**Kick-off: wooden servo claw arm kit for coding classes**

Schools that teach coding want something on the desk that moves when the pupils' program runs. We will sell them a wooden claw arm kit, driven by hobby servos, with its own controller. Pupils build it themselves with simple hand tools and do no soldering. Plan for 1,000 kits a year. It is a cheap product, and cost decides between otherwise equal answers.

What it has to do:
- Turn, raise, tilt and grip, each under separate program control.
- Pick a table-tennis ball (40 mm) off the desk and set it down elsewhere.
- Lift 25 g out to 160 mm from the turning axis, and reach at least 200 mm with nothing in the claw.
- Turn through at least 150 degrees.
- Work in short lifts of a few seconds with waits between them, through a 45-minute lesson in a dry classroom.

Limits:
- The arm stands free on a school desk, without clamps or suction feet. Its stand covers no more than 170 x 140 mm.
- Arm and controller together weigh no more than 350 g, because a teacher carries a class set in one box.

The controller stands beside the arm, where pupils can watch it and press it. Our lessons use an 8 x 8 lamp display, two buttons and a sound. Leave connections for sensors that a school may add later.

Power comes from the 5 V, 4 A adapters that schools already have, which end in two bare wires. Somebody will cross those wires, and the controller must survive it. Programs load over USB. A switch must stop all motion at once.

A school must be able to take the arm apart to change a servo. Processes and suppliers are open.

**Design reasoning**

**What 25 g at 160 mm asks for**

Two things can fail: the shoulder can stall, or the free-standing arm can tip. I estimate masses from the sizes, with MDF at 0.75 g/cm³. The boom's wood is 14 g, the tilt servo at its tip 9 g, the head with its servo 28 g and the jaws 11 g. With the boom level, the head 50 degrees down and 25 g at 160 mm, the moments about the shoulder add up to 11,600 g mm, or 0.114 N m. Empty, the same pose takes 0.075 N m.

**Four direct servos, and no counterweight**

Each motion has a micro servo that drives its link directly. Base, tilt and claw use a 9 g servo with plastic gears: 0.15 N m at stall, and a third of that, 0.05, steadily. The shoulder uses a metal-geared one in the same size of case: 0.18 N m at stall and 0.06 steadily. It lifts the load at 63% of stall but can't hold it there for long.

A counterweight could bring the load down to the steady rating. At 40 mm behind the shoulder it would have to weigh 0.054 / (9.81 x 0.04) = 0.14 kg, which takes a 293 g kit past 350 g. A standard-size servo, about 38 mm tall against 26.7, would widen boom and fork by some 11 mm and need a second window and horn. I keep the micro servo, and the program lets the arm wait with its boom raised. At 44 degrees up, with the head 62 degrees below level, the empty arm takes about 0.053 N m.

The tilt servo sees at most 0.038 N m with 25 g in the claw.

**Reaching the desk**

The boom is 125 mm between axes and the head 104.5 mm from its axis to the tips, so the straight arm reaches 229.5 mm. The shoulder stands 98.3 mm above the desk, a little less than the head's length. With the boom raised 4 degrees, the head can point straight down; over the plate's corners it takes 5. With the boom level and the head 50 degrees down, the tips clear the desk by 1 mm when shut and by 0.6 mm as they swing, and the claw closes on a ball whose middle is 160 mm from the base axis.

**Standing free**

The plate is 170 x 140 mm, and its long edge is 70 mm from the turning axis. About that edge, stand, turntable and shoulder servo hold with 9,650 g mm, while boom, head and the 25 g at 160 mm pull with 5,550. The margin is 1.7.

- A 3 mm steel plate of this size would weigh 560 g, over the limit for the whole kit.
- A 150 x 120 plate would save 13 g of MDF, but its margin at 160 mm would be only 1.2. The arm can pick a ball from the desk only about 10 mm farther out than that, but a pupil's program can stretch it out with the load. About the smaller plate's edge this pulls with 8,200 g mm against 7,500, and tips it. About the larger plate's edge it pulls with 7,300 against 9,650, a margin of 1.3.

A sudden start eats into the margin, so the program ramps base and shoulder to 120 degrees a second at most.

**A turntable that spares the servo**

If the arm hung on the base servo's shaft alone, the plain bush would carry the whole 0.114 N m. Instead, four skids under the turntable run on a 27 mm radius on top of the drum. The rotating parts and load weigh 1.2 N, so the front skid carries about 4.2 N and the shaft is left with a pull of 3 N. With friction of 0.2, the drag is 0.2 x 4.2 x 0.027 = 0.023 N m, against 0.05 steady.

The skids slide on acetal discs, 62 mm across and 0.25 thick, which cover the joints in the wood. Three are normal. Laying in one to five takes up 0.5 mm either way in servo, horn and sheet.

**Fork and boom**

The servos sit inside the boom, ears against the right side, and their horns bear on the fork's right cheek and the head's right side. On the left, a 3 mm headed pin turns in a 3.3 hole. Its head is trapped behind the servo with 0.6 mm to spare, so it needs no fastener.

The boom is two sides 20 mm deep, 20 mm apart, joined by two ribs. Its weakest section is at a servo window, where 7.3 of the 20 mm remain. The full stall moment on that side alone gives 180 / 149 = 1.2 MPa, against the 23 MPa that EN 622-5 asks of MDF this thin.

The fork's cross plate has two hooked pegs. They pass through foot plate and turntable, the turntable slides 2.5 mm into the hooks, and the base horn in its pocket stops it from sliding back.

**A claw that opens wider than the ball**

With one fixed jaw, a 45-degree swing would open only 34 mm at the inner tips, too little for a 40 mm ball. Two jaws open 68 mm. The servo turns the right jaw, and teeth at the roots turn the left one equally: module 1.5, 11 teeth to the circle, pivots 16.5 mm apart. Each jaw is two sheets keyed together, so the teeth are 6 mm wide. If the left jaw jams at full stall, a tooth takes 150 / 8.25 = 18 N. At its tip that bends the 2.3 mm root with about 10 MPa, against the same 23. That leaves out the sharp corner at the root and repeated jams, so the teeth are to be tested at stall before release; if they crack, they need a larger module.

The closed jaws form an octagon, 36 mm across inside the wood. Once its sheets are keyed, each jaw gets a self-adhesive rubber strip, 6 mm wide and 1 mm thick, along its inner edge from the tip. When the claw takes a ball from the desk, its inner tip corners close about 6 mm ahead of the ball's middle and press it inward.

**Flat sheet, cut by laser**

The 34 wooden pieces come in 24 shapes, all of 3 mm MDF. At 1,000 kits a year, moulds for so many shapes would not pay. A router would leave its radius in every slot corner, where square tabs must seat. A laser cuts them square and needs no tools.

Slots are 0.1 mm smaller than their tabs for a press fit, which works only if the sheet is measured for each batch. Tabs have 0.5 mm chamfers to start them. Screw pilots, the pins' seats and the left jaw's pivot hole are drilled. In a dry classroom the MDF stays bare.

**Controller and leads**

The board stands on brass posts between two clear acrylic covers, 90 x 60 mm. It carries the lamps, buttons, buzzer and USB socket, with a 3 x 12 socket block and a four-pole terminal for later sensors. Four stalled servos draw 2.9 A and the logic 0.2 A, within the adapter's 4 A. A series transistor blocks crossed wires. The stop switch opens the servo rail through a second transistor.

The servos have 300 mm leads, and tilt and claw get 500 mm extensions. Slits in the lower boom rib grip those two leads, to keep a light tug from the head; how hard a pull they hold is to be tested.

**Building it and opening it again**

The drum comes first, with its servo under the lid, then glide discs, horn and fork. The boom goes into the right cheek's horn, and the left cheek closes it. The head goes on in the same way. Every servo is centred under power before its horn goes on. Only the right cheek is glued. The left cheek pulls off by hand, and with the shoulder horn's centre screw out, the boom comes free.

**Check against the brief**

- Four separate motions: met.
- 40 mm ball from the desk: to be tested. The 68 mm mouth passes it, but at 160 mm half a degree of play at the shoulder lowers the tips by 1.5 mm, more than their 0.6 mm of clearance, so the program has to grip a little higher.
- 25 g at 160 mm: to be tested. The shoulder has the torque for short lifts, 0.114 N m against 0.18 at stall, but that is over the steady 0.06, so its heat over a lesson decides, together with the grip.
- Grip on 25 g: to be tested. At the outer tips, steady torque gives 0.41 N a jaw; on bare wood, with friction of 0.3, that holds 0.25 N, just the weight. A moving lift needs more, so the jaws have rubber on their inner edges. It ends 45 mm from the pivot, where steady torque gives 0.56 N a jaw: with friction of 0.6 they hold 0.67 N. The outer tips stay bare, so 25 g has to be gripped on the rubber.
- Reach 200 mm: met, 229.5.
- Turn 150 degrees: met, 180.
- Free standing: met at rest with 25 g, margin 1.7 at 160 mm and 1.3 at full stretch to the side; ramped starts and stops are to be tested.
- Stand 170 x 140: just met at nominal size, 170 x 140. Nothing is left for tolerance, so the plate must be cut to size or under.
- 350 g: met, about 293.
- Hand tools, no soldering: met, with one glued joint and two self-adhesive strips.
- Display, buttons, sound, sensor connections and USB: met by the controller beside the arm, with 8 x 8 lamps, two buttons, a buzzer, the 3 x 12 block, the four-pole terminal and a USB socket.
- 5 V, 4 A supply: met, 3.1 A with all servos stalled.
- Crossed wires: to be tested.
- Stop switch: to be tested. It cuts all four servos at once, but only gear friction then holds the arm, and a loaded boom may sink. If it does, the shoulder needs a brake or a balancing spring before release.
- Servo change: met for access, since every servo can be reached without breaking the glued joint; how often the press fits can be opened is to be tested.
- Cost: not costed.

Two more weak spots remain. No stops outside the servos keep the head off the desk or the controller. A servo that stalls there can get hot enough to burn a finger, so each one's supply runs through its own self-resetting fuse on the board. It has to pass a short lift, about 0.5 A at the shoulder, and open on a lasting stall, 0.7 to 0.8 A; its rating is to be tested before any kit is released. The shoulder lead needs an estimated 294 of its 300 mm, so its routing is to be tested; if it pulls tight, it needs an extension too.

design.py (build123d, millimetres) builds the pieces and their assembly, and ends with product, the parts list, where each made piece names the folder of its shop programs. Its other words: bodies: what moves as one, the first standing still; joins: how the copies of a body hold; joints: a tree, each at 0 in the pose drawn; couples: gears, screws, belts and cables; cables: drawn only; order: each copy with the way it comes from, and how far; show: about six seconds of the product at work; yearly: how many are made in a year; spec: the ratings, loads, sizes and flows of such a product; drives: what moves each axis; tools: tool points with their payload. Part 1 of 2:

FILE: design.py
"""Wooden servo claw arm kit: four micro servos in pressed-together MDF plates, and its controller."""
from math import acos, cos, degrees, radians, tan

from build123d import *


DRUM_TURN = 202  # the drum's front, from +x
ARM_TURN = 196  # the boom's heading, from +x
BOOM_RISE = 44  # above level
HEAD_DROP = 106  # down from the boom's line
JAW_OPEN = 3  # each jaw, from shut
JAW_TRAVEL = 45
JAW_SQUEEZE = 2.5  # the claw servo is sent so far past shut, to take up the play and press
HEAD_DROP_MOST = 110

# Sheet and its joints
SHEET = 3
PINCH = 0.1  # a slot is so much smaller than its tab, for a press fit; SHEET is measured for each batch
SLOT = SHEET - PINCH
TAB_LEAD = 0.5  # chamfer that starts a tab in its slot
PILOT = 1.6  # drilled, for 2 mm tapping screws
SCREW_HOLE = 2.2
M3_HOLE = 3.2
PIVOT_HOLE = 3.3  # runs on a pivot pin
CENTRE_HOLE = 4.3  # passes a horn's centre screw
TAPPING_D, TAPPING_PITCH, TAPPING_END, TAPPING_LEAD = 2, 0.63, 1.5, 0.5  # flat-ended screws, which leave no point standing out
PAN_SCREWS = {"Ear screw": 6, "Horn screw": 5, "Ring screw": 7}  # lengths
SUNK_SCREWS = {"Lug screw": 2 * SHEET, "Foot screw": 5}
SINK_D, SUNK_HEAD_D = 4.1, 4  # countersink and head

# Micro servo, 22.8 x 12.2 x 26.7 with plastic or metal gears: origin under the ears, shaft along z, lead toward +x
SERVO_L, SERVO_W = 22.8, 12.2
SERVO_UP, SERVO_DOWN = 6.8, 15.9  # case above and below the ears' underside
SERVO_AXIS = 6.1  # shaft from the nearer end
SERVO_MID = SERVO_AXIS - SERVO_L / 2
SERVO_PLAY = 0.5  # in its window
SERVO_TURN = 180
EAR_SPAN, EAR_T, EAR_PITCH, EAR_HOLE = 32.3, 2.5, 27.8, 2
EAR_HOLES = [(SERVO_MID + side * EAR_PITCH / 2, 0) for side in (-1, 1)]
COLLAR_D, COLLAR_H, BUSH_DEEP = 11.6, 4, 2
GEAR_COVER_D, GEAR_COVER_X = 5.6, -6.6
COLLAR_TOP = SERVO_UP + COLLAR_H
SPLINE_D, SPLINE_TEETH, SPLINE_H = 4.8, 21, 3
SPLINE_TOP = COLLAR_TOP + SPLINE_H
SPLINE_THREAD, SPLINE_THREAD_L = 2, 4
LEAD_Z = 4 - SERVO_DOWN
WIRE = 1.1
LEAD_L, EXTENSION_L = 300, 500  # the servos are ordered with leads of this length

# Horns, in the servo's coordinates
HORN_H, HORN_T, HORN_HUB, HORN_HOLE = 4.5, 1.5, 7.2, 1.5
HORN_FOOT = COLLAR_TOP + 0.5
HORN_TOP = HORN_FOOT + HORN_H
HORN_ARM_W = 4.4
HORN_SHORT, HORN_LONG, HORN_SINGLE = 9, 18, 16  # reach of the arms
HORN_SCREW_R, HORN_HOLE_PITCH = 6.5, 3
HORN_ANGLE = 45  # arms and screws lie on the diagonals
HORN_PLAY = 0.2  # a side, in a pocket

# Base plate and drum
PLATE_L, PLATE_W, PLATE_R = 170, 140, 5
PLATE_SHIFT = -6  # the plate's middle, from the drum's axis
DISC_D = 81
LUG_COUNT, LUG_CIRCLE, LUG_D, LUG_FIRST = 3, 43, 10, 60
DRUM_SIDE, WALL_H, WALL_FINGER, WALL_TAB = 57, 40, 20, 24
WALL_TAB_H = SHEET - 0.2  # never proud of its disc
WALL_MID = (DRUM_SIDE - SHEET) / 2
LEAD_SLOT = (10, 5)
WALL_Z = 2 * SHEET
DRUM_TOP_Z = WALL_Z + WALL_H
BASE_SERVO_Z = DRUM_TOP_Z - EAR_T

# Turntable and fork
TABLE_D = 72
TABLE_TOP = BASE_SERVO_Z + HORN_TOP
SKID_COUNT, SKID_CIRCLE, SKID_W, SKID_TAB = 4, 27, 12, 8
# The skids stand on a pack of glide discs, which covers the walls' tabs: they carry the arm's weight and tilt, and the servo's shaft only centres it and holds it down.
# One to five discs are laid in, as many as leave the table free, which takes up 0.5 either way in servo and horn
GLIDE_D, GLIDE_T, GLIDE_COUNT = 62, 0.25, 3
GLIDE_Z = DRUM_TOP_Z + SHEET
SKID_H = TABLE_TOP - SHEET - GLIDE_Z - GLIDE_COUNT * GLIDE_T
FORK_GAP = 37  # between the cheeks, and between the head's sides
FORK_IN, FORK_OUT = FORK_GAP / 2, FORK_GAP / 2 + SHEET
FOOT_W, FOOT_L = 20, 48
CROSS_H, CROSS_TAB = 15, 6
CROSS_PEG, CROSS_PEG_Y = 7, 14.5
HOOK_L, HOOK_H = 2.5, 3  # each peg ends in a hook under the turntable
CHEEK_W, CHEEK_STRAIGHT, CHEEK_H = 30, 18, 39
EAR_R = 10  # round the pivots of cheeks and head
RING_D = 21
SHOULDER_Z = TABLE_TOP + CHEEK_H

# Boom
BOOM_L, BOOM_DEPTH, BOOM_GAP = 125, 20, 20
BOOM_END = 14  # beyond each pivot
RIB_PITCH, RIB_TAB, RIB_TAB_PITCH = 23, 4, 10
SLIT_PITCH, SLIT_DEEP = 7, 4.5  # two slits in a rib's lower edge, each as wide as a lead is thick
RIB_X = [BOOM_L / 2 + side * RIB_PITCH / 2 for side in (-1, 1)]
SERVO_Y = HORN_TOP - FORK_IN  # the horns bear on the right cheek and the head's right side
BOOM_RIGHT = SERVO_Y - EAR_T  # inner faces of the sides
BOOM_LEFT = BOOM_RIGHT + BOOM_GAP
BOOM_MID = BOOM_RIGHT + BOOM_GAP / 2
PIN_D, PIN_L, PIN_HEAD_D, PIN_HEAD_H = 3, 6, 6, 1  # JIS B 1213; the head is trapped behind the servo
PIN_SEAT = PIN_D - PINCH  # drilled

# Head
HEAD_L, HEAD_DEPTH, HEAD_R = 54, 33, 5
HEAD_NECK = 18  # where the ear has flared to the full depth
HEAD_FLARE_FROM, HEAD_EAR_SLOPE = 7, 4
HEAD_TAB, HEAD_TAB_X, HEAD_PLATE_Z = 8, (25, 43), 12
FRONT_FROM = 14
REAR_TO = HEAD_L + 1  # leaves wood round the ear screw

# Claw
CLAW_X = 44  # jaw pivots from the tilt axis
CLAW_SERVO_Z = SHEET / 2 + EAR_T - HEAD_PLATE_Z
RING_X, RING_OUT, RING_IN = 71.5, 66, 36  # the octagon's centre, and its sizes across flats
KEY_L = 8
KEY_ANGLES = (90, 45)  # round the octagon, from the tips
RUBBER_T = 1  # lines each jaw's inner edge, from the tip
MODULE, TEETH, TEETH_CUT, PRESSURE_ANGLE = 1.5, 11, 6, 20
ADDENDUM, DEDENDUM, BACKLASH = 0.9 * MODULE, 1.2 * MODULE, 0.1
CLAW_Y = MODULE * TEETH / 2
TOOTH_STEP = 360 / TEETH
DRIVE_TOOTH = TOOTH_STEP - 90  # each jaw's first tooth, half a step apart
IDLE_TOOTH = DRIVE_TOOTH + TOOTH_STEP / 2
JAW_SCREW_R = HORN_SCREW_R + HORN_HOLE_PITCH
JAW_HOLE = 3.1  # drilled, runs on the M3 screw
JAW_PLAY = 0.1  # on each side of the idle jaw: the nut is run on by hand to set it, and the locknut clamps nut, spacer and rear plate
JAW_SCREW_L = 25
SPACER_D = 9
NUT_AF, NUT_H, LOCKNUT_H = 5.5, 2.4, 4  # M3
WASHER_D, WASHER_T = 7, 0.5  # DIN 137 M3
THRUST_D, THRUST_T = 9, 0.8  # wide nylon washer M3, on each side of the idle jaw and under the nut
REAR_IN = SHEET / 2 - HEAD_PLATE_Z  # the rear plate's inner face
SPACER_Z = REAR_IN - 2 * SHEET
NUT_Z = SPACER_Z - THRUST_T - NUT_H
JAW_MID = NUT_Z - THRUST_T - JAW_PLAY - SHEET
JAW_SCREW_Z = JAW_MID - SHEET - JAW_PLAY - THRUST_T

# Controller
CONTROLLER_AT, CONTROLLER_TURN = (-148, -59, 0), -67
BOARD_L, BOARD_W, BOARD_R = 90, 60, 3
BOARD_T = 2  # keeps the upper posts' studs off the floor of their threads
COVER_T = 2
POST_PITCH = (84, 54)
POST_AF, POST_H, POST_STUD, POST_THREAD_L, POST_FOOT_H = 5.5, 6, 6, 4.5, 5
BOARD_Z = POST_FOOT_H + COVER_T + POST_H
COVER_Z = BOARD_Z + BOARD_T + POST_H
PITCH = 2.54  # headers and plugs
HEADER_Y, HEADER_ROWS = 25, 3  # rows from the front: signal, 5 V, ground
HEADER_COLUMNS = {"servo": 4, "black": 12}
SOCKET_ENDS = 0.5  # a socket block's end walls
TERMINAL_POLES = {"short": 2, "blue": 4}  # screw terminals, with the wires' side to the rear
TERMINAL_PITCH, TERMINAL_H, TERMINAL_WIRE_SIDE, TERMINAL_BACK = 5, 10, 4, 3.6
TERMINAL_PIN, TERMINAL_TAIL, TERMINAL_HOLE = 1, 3.8, 1.3
TERMINAL_CAGE, TERMINAL_FLOOR, TERMINAL_SHOULDER, TERMINAL_SCREW_TOP = 3.8, 1.2, 6.4, 8.2
BLOCK_L = {"short": TERMINAL_POLES["short"] * TERMINAL_PITCH, "servo": HEADER_COLUMNS["servo"] * PITCH,
           "blue": TERMINAL_POLES["blue"] * TERMINAL_PITCH, "black": HEADER_COLUMNS["black"] * PITCH + SOCKET_ENDS}  # from left to right
BLOCK_GAP = 0.8
HEADER_L = sum(BLOCK_L.values()) + (len(BLOCK_L) - 1) * BLOCK_GAP
HEADER_X = {name: sum(list(BLOCK_L.values())[:k]) + k * BLOCK_GAP + (length - HEADER_L) / 2 for k, (name, length) in enumerate(BLOCK_L.items())}
HEADER_PIN, HEADER_OUT, HEADER_TAIL, HEADER_HOLE = 0.64, 6, 3, 1
SOCKET_H, SOCKET_MOUTH, SOCKET_DEEP = 8.5, 0.9, 6.5
HEADER_ROOM = 0.8  # between headers and cover
PLUG_L, PLUG_W, PLUG_T, PLUG_ENTRY = 14, 7.7, 2.5, 2
PLUG_GRIP = 0.6  # between a socket's contact springs
LAMPS, LAMP_PITCH, LAMP_CENTRE = 8, 5.7, (0, -4)
BUTTON_X = 29
NOTCH_W, NOTCH_DEEP = 11, 16  # in the top cover, over each button
USB_Y = 10
SWITCH_Y = 8  # the stop switch, at the left edge

TO_RIGHT, FLIP = Rot(90, 0, 0), Rot(180, 0, 0)


def sheet_slots(places, length, angle=0):
    """Slots for tabs of that length."""
    with BuildSketch() as slots:
        with Locations(*places):
            Rectangle(length - PINCH, SLOT, rotation=angle)
    return slots.sketch


def tabs(width, height):
    """A strip whose ends are tabs, with a lead-in at each corner."""
    with BuildSketch() as strip:
        Rectangle(width, height)
        chamfer(vertices(), TAB_LEAD)
    return strip.sketch


def servo_seat():
    """Window and ear pilots for a micro servo whose shaft is at the origin."""
    with BuildSketch() as seat:
        with Locations((SERVO_MID, 0)):
            Rectangle(SERVO_L + SERVO_PLAY, SERVO_W + SERVO_PLAY)
        with Locations(*EAR_HOLES):
            Circle(PILOT / 2)
    return seat.sketch


def horn_holes():
    """Centre hole and four screw holes for a cross horn."""
    with BuildSketch() as holes:
        Circle(CENTRE_HOLE / 2)
        with PolarLocations(HORN_SCREW_R, 4, HORN_ANGLE):
            Circle(SCREW_HOLE / 2)
    return holes.sketch


def horn_outline(reaches, play=0):
    """A horn's hub and arms, the first arm along x."""
    with BuildSketch() as outline:
        Circle(HORN_HUB / 2 + play)
        for k, reach in enumerate(reaches):
            with Locations(Rot(0, 0, 90 * k) * Pos((reach - HORN_ARM_W / 2) / 2, 0)):
                SlotCenterToCenter(reach - HORN_ARM_W / 2, HORN_ARM_W + 2 * play)
    return outline.sketch


def make_base_plate():
    with BuildPart() as plate:
        with BuildSketch():
            with Locations((PLATE_SHIFT, 0)):
                RectangleRounded(PLATE_L, PLATE_W, PLATE_R)
        extrude(amount=SHEET)
        with Locations(*[place * FLIP for place in PolarLocations(LUG_CIRCLE, LUG_COUNT, DRUM_TURN + LUG_FIRST).locations]):
            CounterSinkHole(SCREW_HOLE / 2, SINK_D / 2, counter_sink_angle=90)  # from below
    return plate.part


def make_lower_disc():
    with BuildPart() as disc:
        with BuildSketch():
            Circle(DISC_D / 2)
            with PolarLocations(LUG_CIRCLE, LUG_COUNT, LUG_FIRST):
                Circle(LUG_D / 2)
                Circle(PILOT / 2, mode=Mode.SUBTRACT)
            add(sheet_slots(PolarLocations(WALL_MID, 4).locations, WALL_TAB, 90), mode=Mode.SUBTRACT)
        extrude(amount=SHEET)
    return disc.part


def make_slotted_wall():
    with BuildPart() as wall:
        with BuildSketch():
            Rectangle(DRUM_SIDE - 2 * SHEET, WALL_H)
            add(tabs(DRUM_SIDE, WALL_FINGER))
            add(tabs(WALL_TAB, WALL_H + 2 * WALL_TAB_H))
            Rectangle(*LEAD_SLOT, mode=Mode.SUBTRACT)
        extrude(amount=SHEET)
    return wall.part


def make_side_wall():
    with BuildPart() as wall:
        with BuildSketch():
            Rectangle(DRUM_SIDE, WALL_H)
            add(tabs(WALL_TAB, WALL_H + 2 * WALL_TAB_H))
            with GridLocations(2 * WALL_MID, 0, 2, 1):
                Rectangle(SHEET, WALL_FINGER - PINCH, mode=Mode.SUBTRACT)
        extrude(amount=SHEET)
    return wall.part


def make_top_disc():
    with BuildPart() as disc:
        with BuildSketch():
            Circle(DISC_D / 2)
            add(sheet_slots(PolarLocations(WALL_MID, 4).locations, WALL_TAB, 90), mode=Mode.SUBTRACT)
            add(servo_seat(), rotation=180, mode=Mode.SUBTRACT)
        extrude(amount=SHEET)
    return disc.part


def make_glide_disc():
    with BuildPart() as disc:
        with BuildSketch():
            Circle(GLIDE_D / 2)
            with Locations((SERVO_MID, 0)):  # the servo's case keeps it in place
                Rectangle(SERVO_L + SERVO_PLAY, SERVO_W + SERVO_PLAY, mode=Mode.SUBTRACT)
                SlotCenterToCenter(EAR_PITCH, M3_HOLE, mode=Mode.SUBTRACT)  # clears the ear screws' ends
        extrude(amount=GLIDE_T)
    return disc.part


def make_turntable():
    with BuildPart() as table:
        with BuildSketch():
            Circle(TABLE_D / 2)
            add(sheet_slots(PolarLocations(SKID_CIRCLE, SKID_COUNT).locations, SKID_TAB, 90), mode=Mode.SUBTRACT)
            add(sheet_slots([(0, side * CROSS_PEG_Y - HOOK_L) for side in (-1, 1)], CROSS_PEG, 90), mode=Mode.SUBTRACT)
            add(horn_outline([HORN_SHORT] * 4, HORN_PLAY), rotation=HORN_ANGLE, mode=Mode.SUBTRACT)
        extrude(amount=SHEET)
    return table.part


def make_skid():
    with BuildPart() as skid:
        with BuildSketch():
            Rectangle(SKID_W, SKID_H, align=(Align.CENTER, Align.MAX))
            fillet(vertices().group_by(Axis.Y)[0], SHEET / 2)
            add(tabs(SKID_TAB, 2 * SHEET))
        extrude(amount=SHEET)
    return skid.part


def make_foot_plate():
    with BuildPart() as foot:
        with BuildSketch():
            add(tabs(FOOT_W, FOOT_L))
            add(sheet_slots([(0, -CROSS_PEG_Y), (0, CROSS_PEG_Y)], CROSS_PEG, 90), mode=Mode.SUBTRACT)
            Circle(CENTRE_HOLE / 2, mode=Mode.SUBTRACT)
        extrude(amount=SHEET)
        with Locations(*[place * FLIP for place in PolarLocations(HORN_SCREW_R, 2, -HORN_ANGLE).locations]):
            CounterSinkHole(SCREW_HOLE / 2, SINK_D / 2, counter_sink_angle=90)  # this face lies on top
    return foot.part


def hooked_peg():
    """A peg that hangs from the origin through the foot plate and the turntable, which slides into its notch."""
    with BuildSketch() as peg:
        Rectangle(CROSS_PEG, 2 * SHEET + HOOK_H, align=(Align.CENTER, Align.MAX))
        with Locations((CROSS_PEG / 2, -SHEET)):
            Rectangle(HOOK_L, SLOT, align=(Align.MAX, Align.MAX), mode=Mode.SUBTRACT)
        chamfer([v for v in vertices() if v.Y < -1.5 * SHEET and abs(v.X) > CROSS_PEG / 2 - TAB_LEAD], TAB_LEAD)
    return peg.sketch


def make_cross_plate():
    with BuildPart() as cross:
        with BuildSketch():
            Rectangle(FORK_GAP, CROSS_H)
            add(tabs(2 * FORK_OUT, CROSS_TAB))
            with Locations((-CROSS_PEG_Y, -CROSS_H / 2), (CROSS_PEG_Y, -CROSS_H / 2)):
                add(hooked_peg())
        extrude(amount=SHEET)
    return cross.part


def cheek_outline():
    """A cheek about the shoulder axis, with the notch for the foot plate and the slot for the cross plate."""
    with BuildSketch() as cheek:
        with BuildLine():
            knee = Vector(CHEEK_W / 2, CHEEK_STRAIGHT - CHEEK_H)
            touch = Vector(EAR_R, 0).rotate(Axis.Z, degrees(acos(EAR_R / knee.length) - acos(knee.X / knee.length)))
            Polyline((0, -CHEEK_H), (CHEEK_W / 2, -CHEEK_H), knee, touch)
            mirror(about=Plane.YZ)
            ThreePointArc(touch, (0, EAR_R), (-touch.X, touch.Y))
        make_face()
        with Locations((0, -CHEEK_H)):
            Rectangle(FOOT_W - PINCH, 2 * SHEET, mode=Mode.SUBTRACT)
        add(sheet_slots([(0, SHEET + CROSS_H / 2 - CHEEK_H)], CROSS_TAB, 90), mode=Mode.SUBTRACT)
    return cheek.sketch


def make_driven_cheek():
    with BuildPart() as cheek:
        extrude(cheek_outline(), amount=SHEET, dir=(0, 0, 1))
        extrude(horn_holes(), amount=SHEET, mode=Mode.SUBTRACT)
    return cheek.part


def make_idle_cheek():
    with BuildPart() as cheek:
        extrude(cheek_outline(), amount=SHEET, dir=(0, 0, 1))
        Hole(PIVOT_HOLE / 2)
    return cheek.part


def make_horn_ring():
    with BuildPart() as ring:
        with BuildSketch():
            Circle(RING_D / 2)
            Circle(HORN_HUB / 2 + HORN_PLAY, mode=Mode.SUBTRACT)
            with PolarLocations(HORN_SCREW_R, 4, HORN_ANGLE):
                Circle(PILOT / 2, mode=Mode.SUBTRACT)
        extrude(amount=SHEET)
    return ring.part


def boom_outline():
    """A boom side, from the shoulder axis along x, with the slots for both ribs."""
    with BuildSketch() as side:
        with Locations((BOOM_L / 2, 0)):
            SlotOverall(BOOM_L + 2 * BOOM_END, BOOM_DEPTH)
        add(sheet_slots([(x, way * RIB_TAB_PITCH / 2) for x in RIB_X for way in (-1, 1)], RIB_TAB, 90), mode=Mode.SUBTRACT)
    return side.sketch


def make_driven_boom_side():
    with BuildPart() as side:
        extrude(boom_outline(), amount=SHEET)
        with BuildSketch():
            add(servo_seat(), rotation=180)
            with Locations((BOOM_L, 0)):
                add(servo_seat())
        extrude(amount=SHEET, mode=Mode.SUBTRACT)
    return side.part


def make_idle_boom_side():
    with BuildPart() as side:
        extrude(boom_outline(), amount=SHEET)
        with Locations((0, 0), (BOOM_L, 0)):
            Hole(PIN_SEAT / 2)
    return side.part


def make_boom_rib():
    with BuildPart() as rib:
        with BuildSketch():
            Rectangle(BOOM_GAP, BOOM_DEPTH)
            with GridLocations(0, RIB_TAB_PITCH, 1, 2):
                add(tabs(BOOM_GAP + 2 * SHEET, RIB_TAB))
            with Locations((-SLIT_PITCH / 2, -BOOM_DEPTH / 2), (SLIT_PITCH / 2, -BOOM_DEPTH / 2)):
                Rectangle(WIRE, 2 * SLIT_DEEP, mode=Mode.SUBTRACT)
            chamfer([v for v in vertices().group_by(Axis.Y)[0] if abs(v.X) < SLIT_PITCH], TAB_LEAD)
        extrude(amount=SHEET)
    return rib.part


def head_outline():
    """A head side, from the tilt axis along x: a round ear that flares into the box."""
    with BuildSketch() as side:
        with BuildLine():
            touch = Vector(0, EAR_R).rotate(Axis.Z, HEAD_EAR_SLOPE)
            ear = PolarLine(touch, HEAD_FLARE_FROM, HEAD_EAR_SLOPE)
            TangentArc(ear @ 1, (HEAD_NECK, HEAD_DEPTH / 2), tangent=ear % 1)
            Polyline((HEAD_NECK, HEAD_DEPTH / 2), (HEAD_L, HEAD_DEPTH / 2), (HEAD_L, 0))
            mirror(about=Plane.XZ)
            ThreePointArc(touch, (-EAR_R, 0), (touch.X, -touch.Y))
        make_face()
        fillet([v for v in vertices().group_by(Axis.X)[-1] if abs(v.Y) > 1], HEAD_R)
        add(sheet_slots([(x, way * HEAD_PLATE_Z) for x in HEAD_TAB_X for way in (-1, 1)], HEAD_TAB), mode=Mode.SUBTRACT)
    return side.sketch


def make_driven_head_side():
    with BuildPart() as side:
        extrude(head_outline(), amount=SHEET, dir=(0, 0, 1))
        extrude(horn_holes(), amount=SHEET, mode=Mode.SUBTRACT)
    return side.part


def make_idle_head_side():
    with BuildPart() as side:
        extrude(head_outline(), amount=SHEET, dir=(0, 0, 1))
        Hole(PIVOT_HOLE / 2)
    return side.part


def head_panel(start, end):
    """A plate between the head's sides, with two tabs for each."""
    with BuildSketch() as panel:
        with Locations(((start + end) / 2, 0)):
            Rectangle(end - start, FORK_GAP)
        with Locations(*[(x, 0) for x in HEAD_TAB_X]):
            add(tabs(HEAD_TAB, 2 * FORK_OUT))
    return panel.sketch


def make_head_front_plate():
    with BuildPart() as plate:
        extrude(head_panel(FRONT_FROM, HEAD_L), amount=SHEET)
    return plate.part


def make_head_rear_plate():
    with BuildPart() as plate:
        extrude(head_panel(HEAD_NECK, REAR_TO), amount=SHEET)
        with BuildSketch():
            with Locations((CLAW_X, -CLAW_Y)):
                add(servo_seat())
            with Locations((CLAW_X, CLAW_Y)):
                Circle(M3_HOLE / 2)
        extrude(amount=SHEET, mode=Mode.SUBTRACT)
    return plate.part


def tooth():
    """One involute tooth along x; each flank is an arc through the base, pitch and tip circles, and keeps its width down to the root."""
    base = CLAW_Y * cos(radians(PRESSURE_ANGLE))

    def involute(r):
        return degrees(tan(acos(base / r)) - acos(base / r))

    def flank(r):
        half = TOOTH_STEP / 4 - degrees(BACKLASH / 2 / CLAW_Y) + involute(CLAW_Y) - involute(r)
        return Vector(r, 0).rotate(Axis.Z, half)

    tip = flank(CLAW_Y + ADDENDUM)
    with BuildSketch() as shape:
        with BuildLine():
            Polyline((0, 0), (0, flank(base).Y), flank(base))
            ThreePointArc(flank(base), flank(CLAW_Y), tip)
            mirror(about=Plane.XZ)
            Line(tip, (tip.X, -tip.Y))
        make_face()
    return shape.sketch


def key_places():
    """The keys' middles in a jaw, each with its x along the slot."""
    return [Pos(RING_X - CLAW_X, -CLAW_Y) * Rot(0, 0, angle) * Pos((RING_OUT + RING_IN) / 4, 0) * Rot(0, 0, 90) for angle in KEY_ANGLES]


def jaw_outline(first_tooth):
    """Half an octagonal ring about its pivot, tips toward x, with a toothed root."""
    centre = Vector(RING_X - CLAW_X, -CLAW_Y)
    outer, inner = ([centre + Vector(flats / 2 / cos(radians(22.5)), 0).rotate(Axis.Z, 22.5 + 45 * k) for k in range(4)] for flats in (RING_OUT, RING_IN))
    way = Vector(1, 0).rotate(Axis.Z, first_tooth)
    root = way * ((inner[3].X - inner[3].Y) / (way.X - way.Y))  # the inner edge runs into the first tooth
    with BuildSketch() as jaw:
        Polygon(centre + (RING_OUT / 2, 0), *outer, (0, 0), root, *inner[2::-1], centre + (RING_IN / 2, 0), align=None)
        Circle(CLAW_Y - DEDENDUM)
        for k in range(TEETH_CUT):
            add(tooth(), rotation=first_tooth - k * TOOTH_STEP)
        add(sheet_slots(key_places(), KEY_L), mode=Mode.SUBTRACT)
    return jaw.sketch


def make_drive_jaw_inner():
    with BuildPart() as jaw:
        extrude(jaw_outline(DRIVE_TOOTH), amount=SHEET, dir=(0, 0, 1))
        with BuildSketch():
            add(horn_outline([HORN_SINGLE], HORN_PLAY), rotation=HORN_ANGLE)
        extrude(amount=SHEET, mode=Mode.SUBTRACT)
    return jaw.part


def make_drive_jaw_outer():
    with BuildPart() as jaw:
        extrude(jaw_outline(DRIVE_TOOTH), amount=SHEET, dir=(0, 0, 1))
        Hole(CENTRE_HOLE / 2)
        with PolarLocations(JAW_SCREW_R, 1, HORN_ANGLE):
            Hole(SCREW_HOLE / 2)
    return jaw.part


def make_idle_jaw_plate():
    with BuildPart() as jaw:
        extrude(jaw_outline(IDLE_TOOTH), amount=SHEET, dir=(0, 0, 1))
        Hole(JAW_HOLE / 2)
    return jaw.part


def make_jaw_key():
    with BuildPart() as key:
        with BuildSketch():
            add(tabs(KEY_L, 2 * SHEET))  # pressed flush with both faces
        extrude(amount=SHEET)
    return key.part


def make_jaw_spacer():
    with BuildPart() as spacer:
        with BuildSketch():
            Circle(SPACER_D / 2)
            Circle(M3_HOLE / 2, mode=Mode.SUBTRACT)
        extrude(amount=SHEET)
    return spacer.part


def controller_outline():
    """The outline and post holes that board and covers share."""
    with BuildSketch() as outline:
        RectangleRounded(BOARD_L, BOARD_W, BOARD_R)
        with GridLocations(*POST_PITCH, 2, 2):
            Circle(M3_HOLE / 2, mode=Mode.SUBTRACT)
    return outline.sketch


def make_lower_cover():
    with BuildPart() as cover:
        extrude(controller_outline(), amount=COVER_T)
    return cover.part


def make_top_cover():
    with BuildPart() as cover:
        extrude(controller_outline(), amount=COVER_T)
        with BuildSketch():
            with Locations((0, HEADER_Y - HEADER_ROWS * PITCH / 2 - HEADER_ROOM)):
                RectangleRounded(HEADER_L + 2 * HEADER_ROOM, BOARD_W / 2, COVER_T / 2, align=(Align.CENTER, Align.MIN))
            with Locations((-BUTTON_X, -BOARD_W / 2), (BUTTON_X, -BOARD_W / 2)):
                RectangleRounded(NOTCH_W, 2 * NOTCH_DEEP, COVER_T / 2)
        extrude(amount=COVER_T, mode=Mode.SUBTRACT)
    return cover.part


def make_circuit_board():
    with BuildPart() as board:
        extrude(controller_outline(), amount=BOARD_T)
        with BuildSketch():
            for name, columns in HEADER_COLUMNS.items():
                with Locations((HEADER_X[name], HEADER_Y)):
                    with GridLocations(PITCH, PITCH, columns, HEADER_ROWS):
                        Circle(HEADER_HOLE / 2)
            for name, poles in TERMINAL_POLES.items():
                with Locations((HEADER_X[name], HEADER_Y)):
                    with GridLocations(TERMINAL_PITCH, 0, poles, 1):
                        Circle(TERMINAL_HOLE / 2)
        extrude(amount=BOARD_T, mode=Mode.SUBTRACT)
    return board.part


# Bought parts
UP, DOWN = (Align.CENTER, Align.CENTER, Align.MIN), (Align.CENTER, Align.CENTER, Align.MAX)


def make_servo_case():
    with BuildPart() as case:
        with BuildSketch(Plane.XY.offset(-SERVO_DOWN)):
            with Locations((SERVO_MID, 0)):
                RectangleRounded(SERVO_L, SERVO_W, 0.6)
        extrude(amount=SERVO_DOWN + SERVO_UP)
        with BuildSketch(Plane.XY.offset(-2), Plane.XY.offset(LEAD_Z + 1.5)):  # seams of gear cover and bottom cap
            with Locations((SERVO_MID, 0)):
                Rectangle(SERVO_L + 1, SERVO_W + 1)
                Rectangle(SERVO_L - 0.5, SERVO_W - 0.5, mode=Mode.SUBTRACT)
        extrude(amount=0.25, mode=Mode.SUBTRACT)
        with BuildSketch():
            with Locations((SERVO_MID, 0)):
                RectangleRounded(EAR_SPAN, SERVO_W, 1)
            with Locations(*EAR_HOLES):
                Circle(EAR_HOLE / 2, mode=Mode.SUBTRACT)
        extrude(amount=EAR_T)
        with BuildSketch(Plane.XY.offset(SERVO_UP)):
            Circle(COLLAR_D / 2)
            with Locations((GEAR_COVER_X, 0)):
                Circle(GEAR_COVER_D / 2)
        extrude(amount=COLLAR_H)
        with Locations((0, 0, COLLAR_TOP)):
            Cylinder(SPLINE_D / 2 + 0.2, BUSH_DEEP, align=DOWN, mode=Mode.SUBTRACT)  # the output's plain bush
        with Locations((SERVO_AXIS, 0, LEAD_Z)):
            Box(2, 3 * WIRE + 0.6, WIRE + 0.6, mode=Mode.SUBTRACT)  # where the lead comes out
    return case.part


def make_servo_output():
    with BuildPart() as output:
        with Locations((0, 0, SPLINE_TOP)):
            Cylinder(SPLINE_D / 2, SPLINE_H + BUSH_DEEP, align=DOWN)
            Cylinder(SPLINE_THREAD / 2, SPLINE_THREAD_L, align=DOWN, mode=Mode.SUBTRACT)
            with PolarLocations(SPLINE_D / 2, SPLINE_TEETH):
                Box(0.5, 0.3, SPLINE_H - 0.4, align=DOWN, mode=Mode.SUBTRACT)  # between the teeth
    return output.part


def make_horn(reaches):
    with BuildPart() as horn:
        with BuildSketch(Plane.XY.offset(HORN_TOP - HORN_T)):
            add(horn_outline(reaches))
            for k, reach in enumerate(reaches):
                holes = int((reach - HORN_ARM_W / 2 - HORN_SCREW_R) / HORN_HOLE_PITCH) + 1
                with Locations(*[Rot(0, 0, 90 * k) * Pos(HORN_SCREW_R + n * HORN_HOLE_PITCH, 0) for n in range(holes)]):
                    Circle(HORN_HOLE / 2, mode=Mode.SUBTRACT)
        extrude(amount=HORN_T)
        with Locations((0, 0, HORN_FOOT)):
            Cylinder(HORN_HUB / 2, HORN_TOP - HORN_FOOT, align=UP)
            Cylinder(SPLINE_D / 2, SPLINE_TOP - HORN_FOOT, align=UP, mode=Mode.SUBTRACT)
            with PolarLocations(SPLINE_D / 2, SPLINE_TEETH):
                Box(0.4, 0.28, SPLINE_TOP - HORN_FOOT, align=UP)  # spline teeth
        Hole(SCREW_HOLE / 2)
    return horn.part


def make_pan_screw(d, length, head_d, head_h, tip_d, tip_l):
    with BuildPart() as screw:
        with BuildSketch(Plane.XZ):
            with BuildLine():
                Polyline((0.3 * head_d, head_h), (0, head_h), (0, -length), (tip_d / 2, -length), (d / 2, tip_l - length), (d / 2, 0), (head_d / 2, 0), (head_d / 2, 0.45 * head_h))
                TangentArc((head_d / 2, 0.45 * head_h), (0.3 * head_d, head_h), tangent=(-0.2, 1))
            make_face()
        revolve(axis=Axis.Z)
        with BuildSketch(Plane.XY.offset(head_h)):  # cross recess
            Rectangle(0.5 * head_d, 0.12 * head_d)
            Rectangle(0.12 * head_d, 0.5 * head_d)
        extrude(amount=-0.6 * head_h, mode=Mode.SUBTRACT)
    return screw.part


def make_sunk_screw(length):
    with BuildPart() as screw:
        with BuildSketch(Plane.XZ):
            Polygon((0, 0), (0, -length), (TAPPING_END / 2, -length), (TAPPING_D / 2, TAPPING_LEAD - length), (TAPPING_D / 2, (TAPPING_D - SUNK_HEAD_D) / 2), (SUNK_HEAD_D / 2, 0), align=None)
        revolve(axis=Axis.Z)
        with BuildSketch():  # cross recess
            Rectangle(2, 0.5)
            Rectangle(0.5, 2)
        extrude(amount=-0.7, mode=Mode.SUBTRACT)
    return screw.part


def make_pivot_pin():
    with BuildPart() as pin:
        Cylinder(PIN_HEAD_D / 2, PIN_HEAD_H, align=UP)
        Cylinder(PIN_D / 2, PIN_L, align=DOWN)
        chamfer(pin.edges().group_by(Axis.Z)[0], 0.3)
    return pin.part


def make_hexagon(flats, height, depth):
    """A hexagon with an M3 thread from its top."""
    with BuildPart() as hexagon:
        Cylinder(0.59 * flats, height, align=UP)
        chamfer(hexagon.edges().filter_by(GeomType.CIRCLE), 0.08 * flats)
        with BuildSketch():
            RegularPolygon(flats / 2, 6, major_radius=False, rotation=30)
        extrude(amount=height, mode=Mode.INTERSECT)
        with Locations((0, 0, height)):
            Cylinder(1.5, depth, align=DOWN, mode=Mode.SUBTRACT)
    return hexagon.part


def make_locknut():
    with BuildPart() as nut:
        add(make_hexagon(NUT_AF, NUT_H, NUT_H))
        with Locations((0, 0, NUT_H)):
            Cone(2.6, 2.2, LOCKNUT_H - NUT_H, align=UP)
        Hole(1.5)
    return nut.part


def make_washer(d, thickness):
    with BuildPart() as washer:
        Cylinder(d / 2, thickness, align=UP)
        Hole(M3_HOLE / 2)
    return washer.part


def make_jaw_rubber():
    """A strip as wide as both sheets of a jaw, bent along its inner edge."""
    centre = Vector(RING_X - CLAW_X, -CLAW_Y)
    back, grip = ([centre + Vector(flats / 2 / cos(radians(22.5)), 0).rotate(Axis.Z, 22.5 + 45 * k) for k in range(3)] for flats in (RING_IN, RING_IN - 2 * RUBBER_T))
    with BuildSketch() as strip:
        Polygon(centre + (RING_IN / 2, 0), *back, *grip[::-1], centre + (RING_IN / 2 - RUBBER_T, 0), align=None)
    with BuildPart() as rubber:
        extrude(strip.sketch, amount=2 * SHEET, dir=(0, 0, 1))
    return rubber.part


def make_post():
    with BuildPart() as post:
        add(make_hexagon(POST_AF, POST_H, POST_THREAD_L))
        Cylinder(1.5, POST_STUD, align=DOWN)
        chamfer(post.edges().group_by(Axis.Z)[0], 0.3)
    return post.part


def make_socket_block(columns):
    with BuildPart() as block:
        Box(columns * PITCH + SOCKET_ENDS, HEADER_ROWS * PITCH, SOCKET_H, align=UP)
        with GridLocations(PITCH, PITCH, columns, HEADER_ROWS):
            Box(HEADER_PIN, HEADER_PIN, HEADER_TAIL, align=DOWN)
        with BuildSketch(Plane.XY.offset(SOCKET_H)):
            with GridLocations(PITCH, PITCH, columns, HEADER_ROWS):
                Rectangle(SOCKET_MOUTH, SOCKET_MOUTH)
        extrude(amount=-SOCKET_DEEP, mode=Mode.SUBTRACT)
    return block.part


def make_terminal_block(poles):
    with BuildPart() as block:
        with BuildSketch(Plane.YZ):
            Polygon((-TERMINAL_BACK, 0), (TERMINAL_WIRE_SIDE, 0), (TERMINAL_WIRE_SIDE, TERMINAL_SHOULDER), (TERMINAL_WIRE_SIDE - 1.4, TERMINAL_H),
                    (0.4 - TERMINAL_BACK, TERMINAL_H), (-TERMINAL_BACK, TERMINAL_SHOULDER), align=None)
        extrude(amount=poles * TERMINAL_PITCH / 2, both=True)
        with GridLocations(TERMINAL_PITCH, 0, poles, 1):
            Cylinder(TERMINAL_PIN / 2, TERMINAL_TAIL, align=DOWN)
            with Locations((0, TERMINAL_WIRE_SIDE, TERMINAL_FLOOR)):  # the wire's way in
                Box(TERMINAL_CAGE, 2 * TERMINAL_WIRE_SIDE, TERMINAL_CAGE, align=UP, mode=Mode.SUBTRACT)
            with Locations((0, 0, TERMINAL_SCREW_TOP)):  # the screw's head in its well, and its slot
                Cylinder(TERMINAL_CAGE / 2, TERMINAL_H, align=UP, mode=Mode.SUBTRACT)
                Box(TERMINAL_CAGE - 0.4, 0.6, 0.8, align=DOWN, mode=Mode.SUBTRACT)
    return block.part


def make_servo_header():
    with BuildPart() as header:
        Box(BLOCK_L["servo"], HEADER_ROWS * PITCH, PITCH, align=UP)
        with Locations((0, 0, -HEADER_TAIL)):
            with GridLocations(PITCH, PITCH, HEADER_COLUMNS["servo"], HEADER_ROWS):
                Box(HEADER_PIN, HEADER_PIN, HEADER_TAIL + PITCH + HEADER_OUT, align=UP)
    return header.part


def make_servo_plug():
    with BuildPart() as plug:
        Box(PLUG_T, PLUG_W, PLUG_L, align=UP)
        chamfer(plug.edges().filter_by(Axis.Z).group_by(Axis.X)[0], 0.5)  # JR keying
        with GridLocations(0, PITCH, 1, HEADER_ROWS):
            Box(PLUG_GRIP, HEADER_PIN, SOCKET_DEEP, align=UP, mode=Mode.SUBTRACT)
        with Locations((0, 0, PLUG_L)):
            with GridLocations(0, PITCH, 1, HEADER_ROWS):
                Box(WIRE + 0.5, WIRE + 0.5, PLUG_ENTRY, align=DOWN, mode=Mode.SUBTRACT)
    return plug.part


def make_extension_plug():
    with BuildPart() as plug:
        Box(PLUG_T, PLUG_W, PLUG_L, align=DOWN)
        with GridLocations(0, PITCH, 1, HEADER_ROWS):
            Box(HEADER_PIN, HEADER_PIN, HEADER_OUT, align=UP)
        with Locations((0, 0, -PLUG_L)):
            with GridLocations(0, PITCH, 1, HEADER_ROWS):
                Box(WIRE + 0.5, WIRE + 0.5, PLUG_ENTRY, align=UP, mode=Mode.SUBTRACT)
    return plug.part


# Frames of the links: x forward, y to the arm's left, z up
DRUM = Rot(0, 0, DRUM_TURN)
ARM = Rot(0, 0, ARM_TURN)
SHOULDER = ARM * Pos(0, 0, SHOULDER_Z)
BOOM = SHOULDER * Rot(0, -BOOM_RISE, 0)
HEAD = BOOM * Pos(BOOM_L, 0, 0) * Rot(0, HEAD_DROP, 0)
CONTROLLER = Pos(CONTROLLER_AT) * Rot(0, 0, CONTROLLER_TURN)
ACROSS = Plane.YZ.offset(-SHEET / 2).location  # a plate that stands across x, centred on it

# Frames of the servos, of their horns and of the jaws
BASE_SERVO = DRUM * Pos(0, 0, BASE_SERVO_Z) * Rot(0, 0, 180)
SHOULDER_SERVO = BOOM * Pos(0, SERVO_Y, 0) * TO_RIGHT * Rot(0, 0, 180)
TILT_SERVO = BOOM * Pos(BOOM_L, SERVO_Y, 0) * TO_RIGHT
CLAW_SERVO = HEAD * Pos(CLAW_X, -CLAW_Y, CLAW_SERVO_Z) * FLIP
DRIVE_JAW = CLAW_SERVO * Rot(0, 0, JAW_OPEN)
IDLE_PIVOT = HEAD * Pos(CLAW_X, CLAW_Y, 0)
IDLE_JAW = IDLE_PIVOT * Pos(0, 0, JAW_MID) * Rot(0, 0, JAW_OPEN)
BASE_HORN = ARM * Pos(0, 0, BASE_SERVO_Z) * Rot(0, 0, HORN_ANGLE)
SHOULDER_HORN = SHOULDER * Pos(0, SERVO_Y, 0) * TO_RIGHT * Rot(0, 0, -HORN_ANGLE)
TILT_HORN = HEAD * Pos(0, SERVO_Y, 0) * TO_RIGHT * Rot(0, 0, HORN_ANGLE)
CLAW_HORN = DRIVE_JAW * Rot(0, 0, HORN_ANGLE)

# Plugs on the servo header, from the left: tilt, claw, shoulder, base
PLUGS = [CONTROLLER * Pos(HEADER_X["servo"], HEADER_Y, BOARD_Z + BOARD_T + PITCH) * place for place in GridLocations(PITCH, 0, HEADER_COLUMNS["servo"], 1).locations]
# The tilt servo's plug meets its extension behind the drum
COUPLINGS = [ARM * Pos(-45, 0, 47) * Rot(0, 8, 0) * Rot(0, 0, -40),
             BOOM * Pos(16, BOOM_MID + SLIT_PITCH / 2, (SERVO_W + PLUG_T) / 2) * Rot(0, 90, 0)]  # the claw's lies in the boom, on the shoulder servo


def horn_screws(horn, angles, r=HORN_SCREW_R):
    return [horn * Rot(0, 0, angle) * Pos(r, 0, HORN_TOP + SHEET) for angle in angles]

if __name__ == "__main__":
    slotted_wall, side_wall, skid, rib, key = make_slotted_wall(), make_side_wall(), make_skid(), make_boom_rib(), make_jaw_key()
    idle_jaw, case, output, cross_horn = make_idle_jaw_plate(), make_servo_case(), make_servo_output(), make_horn([HORN_SHORT] * 4)
    ear_screw, horn_screw, ring_screw = (make_pan_screw(TAPPING_D, length, 3.8, 1.6, TAPPING_END, TAPPING_LEAD) for length in PAN_SCREWS.values())
    lug_screw, foot_screw = (make_sunk_screw(length) for length in SUNK_SCREWS.values())
    centre_screw, glide_disc, thrust_washer = make_pan_screw(2, 5, 4, 1.6, 1.5, 0.25), make_glide_disc(), make_washer(THRUST_D, THRUST_T)
    cover_screw, jaw_screw = (make_pan_screw(3, length, 5.6, 2.4, 2.3, 0.35) for length in (6, JAW_SCREW_L))
    pin, post, post_foot = make_pivot_pin(), make_post(), make_hexagon(POST_AF, POST_FOOT_H, POST_FOOT_H)
    servo_plug, extension_plug, jaw_rubber = make_servo_plug(), make_extension_plug(), make_jaw_rubber()
    corners = [CONTROLLER * place for place in GridLocations(*POST_PITCH, 2, 2).locations]
    headers = {name: CONTROLLER * Pos(x, HEADER_Y, BOARD_Z + BOARD_T) for name, x in HEADER_X.items()}
    wall = Pos(WALL_MID, 0, WALL_Z + WALL_H / 2) * ACROSS
    assembly = Compound(children=[
        Location() * make_base_plate(),  # Base plate-1
        DRUM * Pos(0, 0, SHEET) * make_lower_disc(),  # Lower disc-1
        *[DRUM * place * FLIP * lug_screw for place in PolarLocations(LUG_CIRCLE, LUG_COUNT, LUG_FIRST).locations],  # Lug screw
        *[DRUM * Rot(0, 0, angle) * wall * slotted_wall for angle in (0, 180)],  # Slotted wall
        *[DRUM * Rot(0, 0, angle) * wall * side_wall for angle in (90, 270)],  # Side wall
        DRUM * Pos(0, 0, DRUM_TOP_Z) * make_top_disc(),  # Top disc-1
        *[DRUM * Pos(0, 0, GLIDE_Z + k * GLIDE_T) * Rot(0, 0, 180) * glide_disc for k in range(GLIDE_COUNT)],  # Glide disc
        *[servo * case for servo in (BASE_SERVO, TILT_SERVO, CLAW_SERVO)],  # Servo case
        *[horn * output for horn in (BASE_HORN, TILT_HORN, CLAW_HORN)],  # Servo output
        SHOULDER_SERVO * case,  # Shoulder servo case-1
        SHOULDER_HORN * output,  # Shoulder servo output-1
        *[servo * Pos(hole) * FLIP * ear_screw for servo in (BASE_SERVO, SHOULDER_SERVO, TILT_SERVO, CLAW_SERVO) for hole in EAR_HOLES],  # Ear screw
        *[horn * cross_horn for horn in (BASE_HORN, TILT_HORN)],  # Cross horn
        SHOULDER_HORN * make_horn([HORN_LONG] + [HORN_SHORT] * 3),  # Shoulder horn-1
        CLAW_HORN * make_horn([HORN_SINGLE]),  # Claw horn-1
        *[horn * Pos(0, 0, HORN_TOP) * centre_screw for horn in (BASE_HORN, SHOULDER_HORN, TILT_HORN, CLAW_HORN)],  # Centre screw
        *[place * foot_screw for place in horn_screws(BASE_HORN, (0, 180))],  # Foot screw
        *[place * horn_screw for place in horn_screws(TILT_HORN, (0, 180)) + horn_screws(CLAW_HORN, (0,), JAW_SCREW_R)],  # Horn screw
        *[place * ring_screw for place in horn_screws(SHOULDER_HORN, (0, 90, 180))],  # Ring screw
        ARM * Pos(0, 0, TABLE_TOP - SHEET) * make_turntable(),  # Turntable-1
        *[ARM * Pos(0, 0, TABLE_TOP - SHEET) * place * ACROSS * skid for place in PolarLocations(SKID_CIRCLE, SKID_COUNT).locations],  # Skid
        ARM * Pos(0, 0, TABLE_TOP + SHEET) * FLIP * make_foot_plate(),  # Foot plate-1
        ARM * Pos(0, 0, TABLE_TOP + SHEET + CROSS_H / 2) * ACROSS * make_cross_plate(),  # Cross plate-1
        SHOULDER * Pos(0, -FORK_IN, 0) * TO_RIGHT * make_driven_cheek(),  # Driven cheek-1
        SHOULDER * Pos(0, FORK_OUT, 0) * TO_RIGHT * make_idle_cheek(),  # Idle cheek-1
        SHOULDER * Pos(0, HORN_T + SHEET - FORK_IN, 0) * TO_RIGHT * make_horn_ring(),  # Horn ring-1
        BOOM * Pos(0, BOOM_RIGHT, 0) * TO_RIGHT * make_driven_boom_side(),  # Driven boom side-1
        BOOM * Pos(0, BOOM_LEFT + SHEET, 0) * TO_RIGHT * make_idle_boom_side(),  # Idle boom side-1
        *[BOOM * Pos(x, BOOM_MID, 0) * ACROSS * rib for x in RIB_X],  # Boom rib
        *[BOOM * Pos(x, BOOM_LEFT, 0) * TO_RIGHT * pin for x in (0, BOOM_L)],  # Pivot pin
        HEAD * Pos(0, -FORK_IN, 0) * TO_RIGHT * make_driven_head_side(),  # Driven head side-1
        HEAD * Pos(0, FORK_OUT, 0) * TO_RIGHT * make_idle_head_side(),  # Idle head side-1
        HEAD * Pos(0, 0, HEAD_PLATE_Z - SHEET / 2) * make_head_front_plate(),  # Head front plate-1
        HEAD * Pos(0, 0, -HEAD_PLATE_Z - SHEET / 2) * make_head_rear_plate(),  # Head rear plate-1
        DRIVE_JAW * Pos(0, 0, HORN_TOP - SHEET) * make_drive_jaw_inner(),  # Drive jaw inner-1
        DRIVE_JAW * Pos(0, 0, HORN_TOP) * make_drive_jaw_outer(),  # Drive jaw outer-1
        *[IDLE_JAW * Pos(0, 0, z) * idle_jaw for z in (0, -SHEET)],  # Idle jaw plate
        *[jaw * place * Pos(0, SHEET / 2, 0) * TO_RIGHT * key for jaw in (DRIVE_JAW * Pos(0, 0, HORN_TOP), IDLE_JAW) for place in key_places()],  # Jaw key
        *[jaw * Pos(0, 0, -SHEET) * jaw_rubber for jaw in (DRIVE_JAW * Pos(0, 0, HORN_TOP), IDLE_JAW)],  # Jaw rubber
        IDLE_PIVOT * Pos(0, 0, JAW_SCREW_Z) * FLIP * jaw_screw,  # Jaw screw-1
        *[IDLE_PIVOT * Pos(0, 0, z) * thrust_washer for z in (JAW_SCREW_Z, NUT_Z - THRUST_T, NUT_Z + NUT_H)],  # Thrust washer
        IDLE_PIVOT * Pos(0, 0, NUT_Z) * make_hexagon(NUT_AF, NUT_H, NUT_H),  # Jaw nut-1
        IDLE_PIVOT * Pos(0, 0, SPACER_Z) * make_jaw_spacer(),  # Jaw spacer-1
        IDLE_PIVOT * Pos(0, 0, REAR_IN) * make_washer(WASHER_D, WASHER_T),  # Jaw washer-1
        IDLE_PIVOT * Pos(0, 0, REAR_IN + WASHER_T) * make_locknut(),  # Jaw locknut-1
        *[corner * post_foot for corner in corners],  # Post foot
        CONTROLLER * Pos(0, 0, POST_FOOT_H) * make_lower_cover(),  # Lower cover-1
        *[corner * Pos(0, 0, z - POST_H) * post for z in (BOARD_Z, COVER_Z) for corner in corners],  # Post
        CONTROLLER * Pos(0, 0, BOARD_Z) * make_circuit_board(),  # Circuit board-1
        headers["short"] * make_terminal_block(TERMINAL_POLES["short"]),  # Short blue socket-1
        headers["servo"] * make_servo_header(),  # Servo header-1
        headers["blue"] * make_terminal_block(TERMINAL_POLES["blue"]),  # Long blue socket-1
        headers["black"] * make_socket_block(HEADER_COLUMNS["black"]),  # Black socket-1
        CONTROLLER * Pos(0, 0, COVER_Z) * make_top_cover(),  # Top cover-1
        *[corner * Pos(0, 0, COVER_Z + COVER_T) * cover_screw for corner in corners],  # Cover screw
        *[place * servo_plug for place in PLUGS + COUPLINGS],  # Servo plug
        *[place * extension_plug for place in COUPLINGS],  # Extension plug
    ])


def at(frame, *point):
    """A point of that frame, in the product's coordinates."""
    return list((frame * Pos(point)).position)


def way(frame, *direction):
    """A direction of that frame, in the product's coordinates."""
    return list(Vector(at(frame, *direction)) - frame.position)


def copies(name, *numbers):
    return [f"{name}-{n}" for n in numbers]


def run(start, end, route):
    """A length of flat lead between two holds, as (body, point, heading, step from wire to wire). start, end: (body, frame whose z points out along the lead, pitch of the wires along its y); route: (body, frame, points) in turn."""
    stops = [(start[0], start[1].position), *[(body, Vector(at(frame, *p))) for body, frame, points in route for p in points], (end[0], end[1].position)]
    steps = [(b[1] - a[1]).normalized() for a, b in zip(stops, stops[1:])]
    headings = [Vector(way(start[1], 0, 0, 1)), *[(a + b).normalized() for a, b in zip(steps, steps[1:])], Vector(way(end[1], 0, 0, -1))]
    sides = [Vector(way(start[1], 0, 1, 0))]
    for before, after in zip(headings, headings[1:]):
        sides.append(sides[-1] - (before + after) * (sides[-1].dot(after) / (1 + before.dot(after))))
    twist = sides[-1].get_signed_angle(Vector(way(end[1], 0, 1, 0)), headings[-1])
    sides = [side.rotate(Axis((0, 0, 0), heading), twist * k / (len(stops) - 1)) for k, (side, heading) in enumerate(zip(sides, headings))]
    pitches = [start[2], *[WIRE] * (len(stops) - 2), end[2]]
    return [(body, point, heading, side * pitch) for (body, point), heading, side, pitch in zip(stops, headings, sides, pitches)]


def lead(colours, *runs):
    """The three wires of a flat lead."""
    return [{"d": WIRE, "finish": f"{colour} plastic", "through": [[body, list(point + step * core), list(heading)] for stops in runs for body, point, heading, step in stops]}
            for core, colour in zip((1, 0, -1), colours)]


def from_servo(body, servo):
    return body, servo * Pos(SERVO_AXIS - 1, 0, LEAD_Z) * Rot(0, 90, 0), WIRE


def at_slit(side, face):
    """Where a lead, on edge, meets the lower rib's right (-1) or left (1) slit, on the face toward the head (1) or the shoulder (-1)."""
    point = (RIB_X[0] + face * SHEET / 2, BOOM_MID + side * SLIT_PITCH / 2, (SLIT_DEEP - BOOM_DEPTH) / 2)
    return "boom", BOOM * Plane(point, x_dir=(0, face, 0), z_dir=(face, 0, 0)).location, WIRE


def at_plug(plug, body="frame"):
    return body, plug * Pos(0, 0, PLUG_L - PLUG_ENTRY), PITCH


def from_extension(plug, body="frame"):
    return body, plug * Pos(0, 0, PLUG_ENTRY - PLUG_L) * Rot(0, 180, 0), PITCH


SERVO_COLOURS = ("#5a2a1c", "#d02818", "#f5861e")  # brown ground, red 5 V, orange signal
FLOOR = Location()
BLUE_SERVO = f"hobby servo micro 9 g, plastic gears, 0.15 N m, {LEAD_L} mm lead"
METAL_SERVO = f"hobby servo micro 13 g, metal gears, 0.18 N m, {LEAD_L} mm lead"
SERVO_THREAD = [{"male": False, "d": SPLINE_THREAD, "pitch": 0.4, "from": [0, 0, SPLINE_TOP], "to": [0, 0, SPLINE_TOP - SPLINE_THREAD_L]}]
WOODEN = ["Base plate", "Lower disc", "Slotted wall", "Side wall", "Top disc", "Turntable", "Skid", "Foot plate", "Cross plate", "Driven cheek", "Idle cheek", "Horn ring",
          "Driven boom side", "Idle boom side", "Boom rib", "Driven head side", "Idle head side", "Head front plate", "Head rear plate",
          "Drive jaw inner", "Drive jaw outer", "Idle jaw plate", "Jaw key", "Jaw spacer"]
WALLS = copies("Slotted wall", 1, 2) + copies("Side wall", 1, 2)
SOCKETS = ["Short blue socket-1", "Servo header-1", "Long blue socket-1", "Black socket-1"]
ABOVE, BELOW, LEFT, RIGHT = [0, 0, 1], [0, 0, -1], way(ARM, 0, 1, 0), way(ARM, 0, -1, 0)
FRONT, BACK = way(HEAD, 0, 0, 1), way(HEAD, 0, 0, -1)  # of the head


def tapping_screw(head, length, finish="zinc steel"):
    return {"bought": f"{head} tapping screw {TAPPING_D} x {length}, flat end, cross recess", "material": "steel", "finish": finish,
            "threads": [{"male": True, "d": TAPPING_D, "pitch": -TAPPING_PITCH, "from": [0, 0, 0], "to": [0, 0, -length]}]}


def put(names, side=None, travel=12):
    step = {"put": [names] if isinstance(names, str) else names}
    return {**step, "from": side, "travel": travel} if side else step


product = {
    "name": "Wooden servo claw arm kit",
    "yearly": 1000,
    "pieces": {
        **{name: {"folder": name.lower().replace(" ", "_"), "material": "MDF", "finish": "MDF"} for name in WOODEN},
        "Glide disc": {"folder": "glide_disc", "material": "acetal (POM)", "finish": "black plastic"},
        "Lower cover": {"folder": "lower_cover", "material": "acrylic", "finish": "clear"},
        "Top cover": {"folder": "top_cover", "material": "acrylic", "finish": "clear"},
        "Circuit board": {"folder": "circuit_board", "material": "FR4", "finish": "black plastic"},  # black solder mask
        "Servo case": {"bought": BLUE_SERVO, "material": "PC", "finish": "#1f1f9e plastic", "grams": 8.3},
        "Servo output": {"bought": BLUE_SERVO, "material": "acetal (POM)", "finish": "white plastic", "grams": 0.3, "threads": SERVO_THREAD},
        "Shoulder servo case": {"bought": METAL_SERVO, "material": "PA6-GF30", "finish": "#2a2228 plastic", "grams": 12.7},
        "Shoulder servo output": {"bought": METAL_SERVO, "material": "brass", "finish": "brass", "grams": 0.7, "threads": SERVO_THREAD},
        "Cross horn": {"bought": "cross horn, 4.5 high, for a 21-tooth 4.8 mm spline", "material": "acetal (POM)", "finish": "white plastic", "grams": 0.4},
        "Shoulder horn": {"bought": "cross horn with one long arm, 4.5 high, for a 21-tooth 4.8 mm spline", "material": "PA6", "finish": "black plastic", "grams": 0.4},
        "Claw horn": {"bought": "single-arm horn, 4.5 high, for a 21-tooth 4.8 mm spline", "material": "acetal (POM)", "finish": "white plastic", "grams": 0.3},
        **{name: tapping_screw("countersunk", length, "blackened steel" if name == "Foot screw" else "zinc steel") for name, length in SUNK_SCREWS.items()},
        **{name: tapping_screw("pan-head", length, "blackened steel" if name == "Ear screw" else "zinc steel") for name, length in PAN_SCREWS.items()},
        "Centre screw": {"bought": "ISO7045 M2x5", "finish": "blackened steel"},
        "Pivot pin": {"bought": "thin flat-head rivet JIS B 1213 3 x 6, used unset as a pin", "material": "steel", "finish": "blackened steel", "grams": 0.5},
        "Jaw screw": {"bought": f"ISO7045 M3x{JAW_SCREW_L}", "finish": "blackened steel"},
        "Jaw locknut": {"bought": "ISO10511 M3"},
        "Jaw washer": {"bought": "DIN137 M3"},
        "Thrust washer": {"bought": "plastic washer M3, 3.2 x 9 x 0.8, wide, nylon", "material": "PA6", "finish": "white nylon", "grams": 0.05},
        "Jaw nut": {"bought": "ISO4032 M3"},
        "Jaw rubber": {"bought": "self-adhesive natural rubber strip 6 x 1, 37 long", "material": "rubber", "finish": "black plastic", "grams": 0.2},
        "Post foot": {"bought": "hexagon standoff M3 x 5, female-female, 5.5 across flats, brass", "material": "brass", "finish": "nickel", "grams": 0.88,
                      "threads": [{"male": False, "d": 3, "pitch": 0.5, "from": [0, 0, POST_FOOT_H], "to": [0, 0, 0]}]},
        "Post": {"bought": "male-female hexagon standoff M3 x 6 + 6, 5.5 across flats, brass", "material": "brass", "finish": "nickel", "grams": 1.41,
                 "threads": [{"male": True, "d": 3, "pitch": 0.5, "from": [0, 0, 0], "to": [0, 0, -POST_STUD]},
                             {"male": False, "d": 3, "pitch": 0.5, "from": [0, 0, POST_H], "to": [0, 0, POST_H - POST_THREAD_L]}]},
        "Cover screw": {"bought": "ISO7045 M3x6", "finish": "nickel"},
        "Short blue socket": {"bought": "terminal block, 2 poles, pcb 5.00 mm, 2.5 mm2, 300 V, 10 A", "material": "PA6", "finish": "#2f74e0 plastic", "grams": 1.8},
        "Long blue socket": {"bought": "terminal block, 4 poles, pcb 5.00 mm, 2.5 mm2, 300 V, 10 A", "material": "PA6", "finish": "#2f74e0 plastic", "grams": 3.5},
        "Black socket": {"bought": "pin header, female 3x12, 2.54 mm pitch, 8.5 mm high", "material": "PBT-GF30", "finish": "black plastic", "grams": 1.8},
        "Servo header": {"bought": "pin header 3x4, 2.54 mm pitch, straight, 3 A", "material": "brass", "finish": "black plastic", "grams": 0.7},
        "Servo plug": {"bought": "JR plug, 3 sockets at 2.54 mm, 3 A, on its lead", "material": "PA6", "finish": "black plastic", "grams": 0.4},
        "Extension plug": {"bought": f"jumper plug, 3 pins at 2.54 mm, 3 A, on its {EXTENSION_L} mm extension lead", "material": "PA6", "finish": "black plastic", "grams": 0.5},
    },
    "bodies": {
        # The controller stands loose on its own feet and is no ballast, and the tilt coupling swings on its leads; both count with the frame here
        "frame": ["Base plate-1"],
        "turntable": ["Servo output-1", "Cross horn-1", "Centre screw-1", *copies("Foot screw", 1, 2), "Turntable-1", *copies("Skid", 1, 2, 3, 4), "Foot plate-1", "Cross plate-1",
                      "Driven cheek-1", "Idle cheek-1", "Horn ring-1", "Shoulder horn-1", "Shoulder servo output-1", "Centre screw-2", *copies("Ring screw", 1, 2, 3)],
        "boom": ["Driven boom side-1", "Idle boom side-1", *copies("Boom rib", 1, 2), *copies("Pivot pin", 1, 2), "Shoulder servo case-1", "Servo case-2", *copies("Ear screw", 3, 4, 5, 6),
                 "Servo plug-6", "Extension plug-2"],
        "head": ["Driven head side-1", "Idle head side-1", "Head front plate-1", "Head rear plate-1", "Servo output-2", "Cross horn-2", "Centre screw-3", *copies("Horn screw", 1, 2),
                 "Servo case-3", *copies("Ear screw", 7, 8), "Jaw screw-1", "Jaw locknut-1", "Jaw spacer-1", "Jaw washer-1", "Jaw nut-1", *copies("Thrust washer", 1, 2, 3)],
        "drive jaw": ["Drive jaw inner-1", "Drive jaw outer-1", *copies("Jaw key", 1, 2), "Servo output-3", "Claw horn-1", "Centre screw-4", "Horn screw-3", "Jaw rubber-1"],
        "idle jaw": [*copies("Idle jaw plate", 1, 2), *copies("Jaw key", 3, 4), "Jaw rubber-2"],
    },
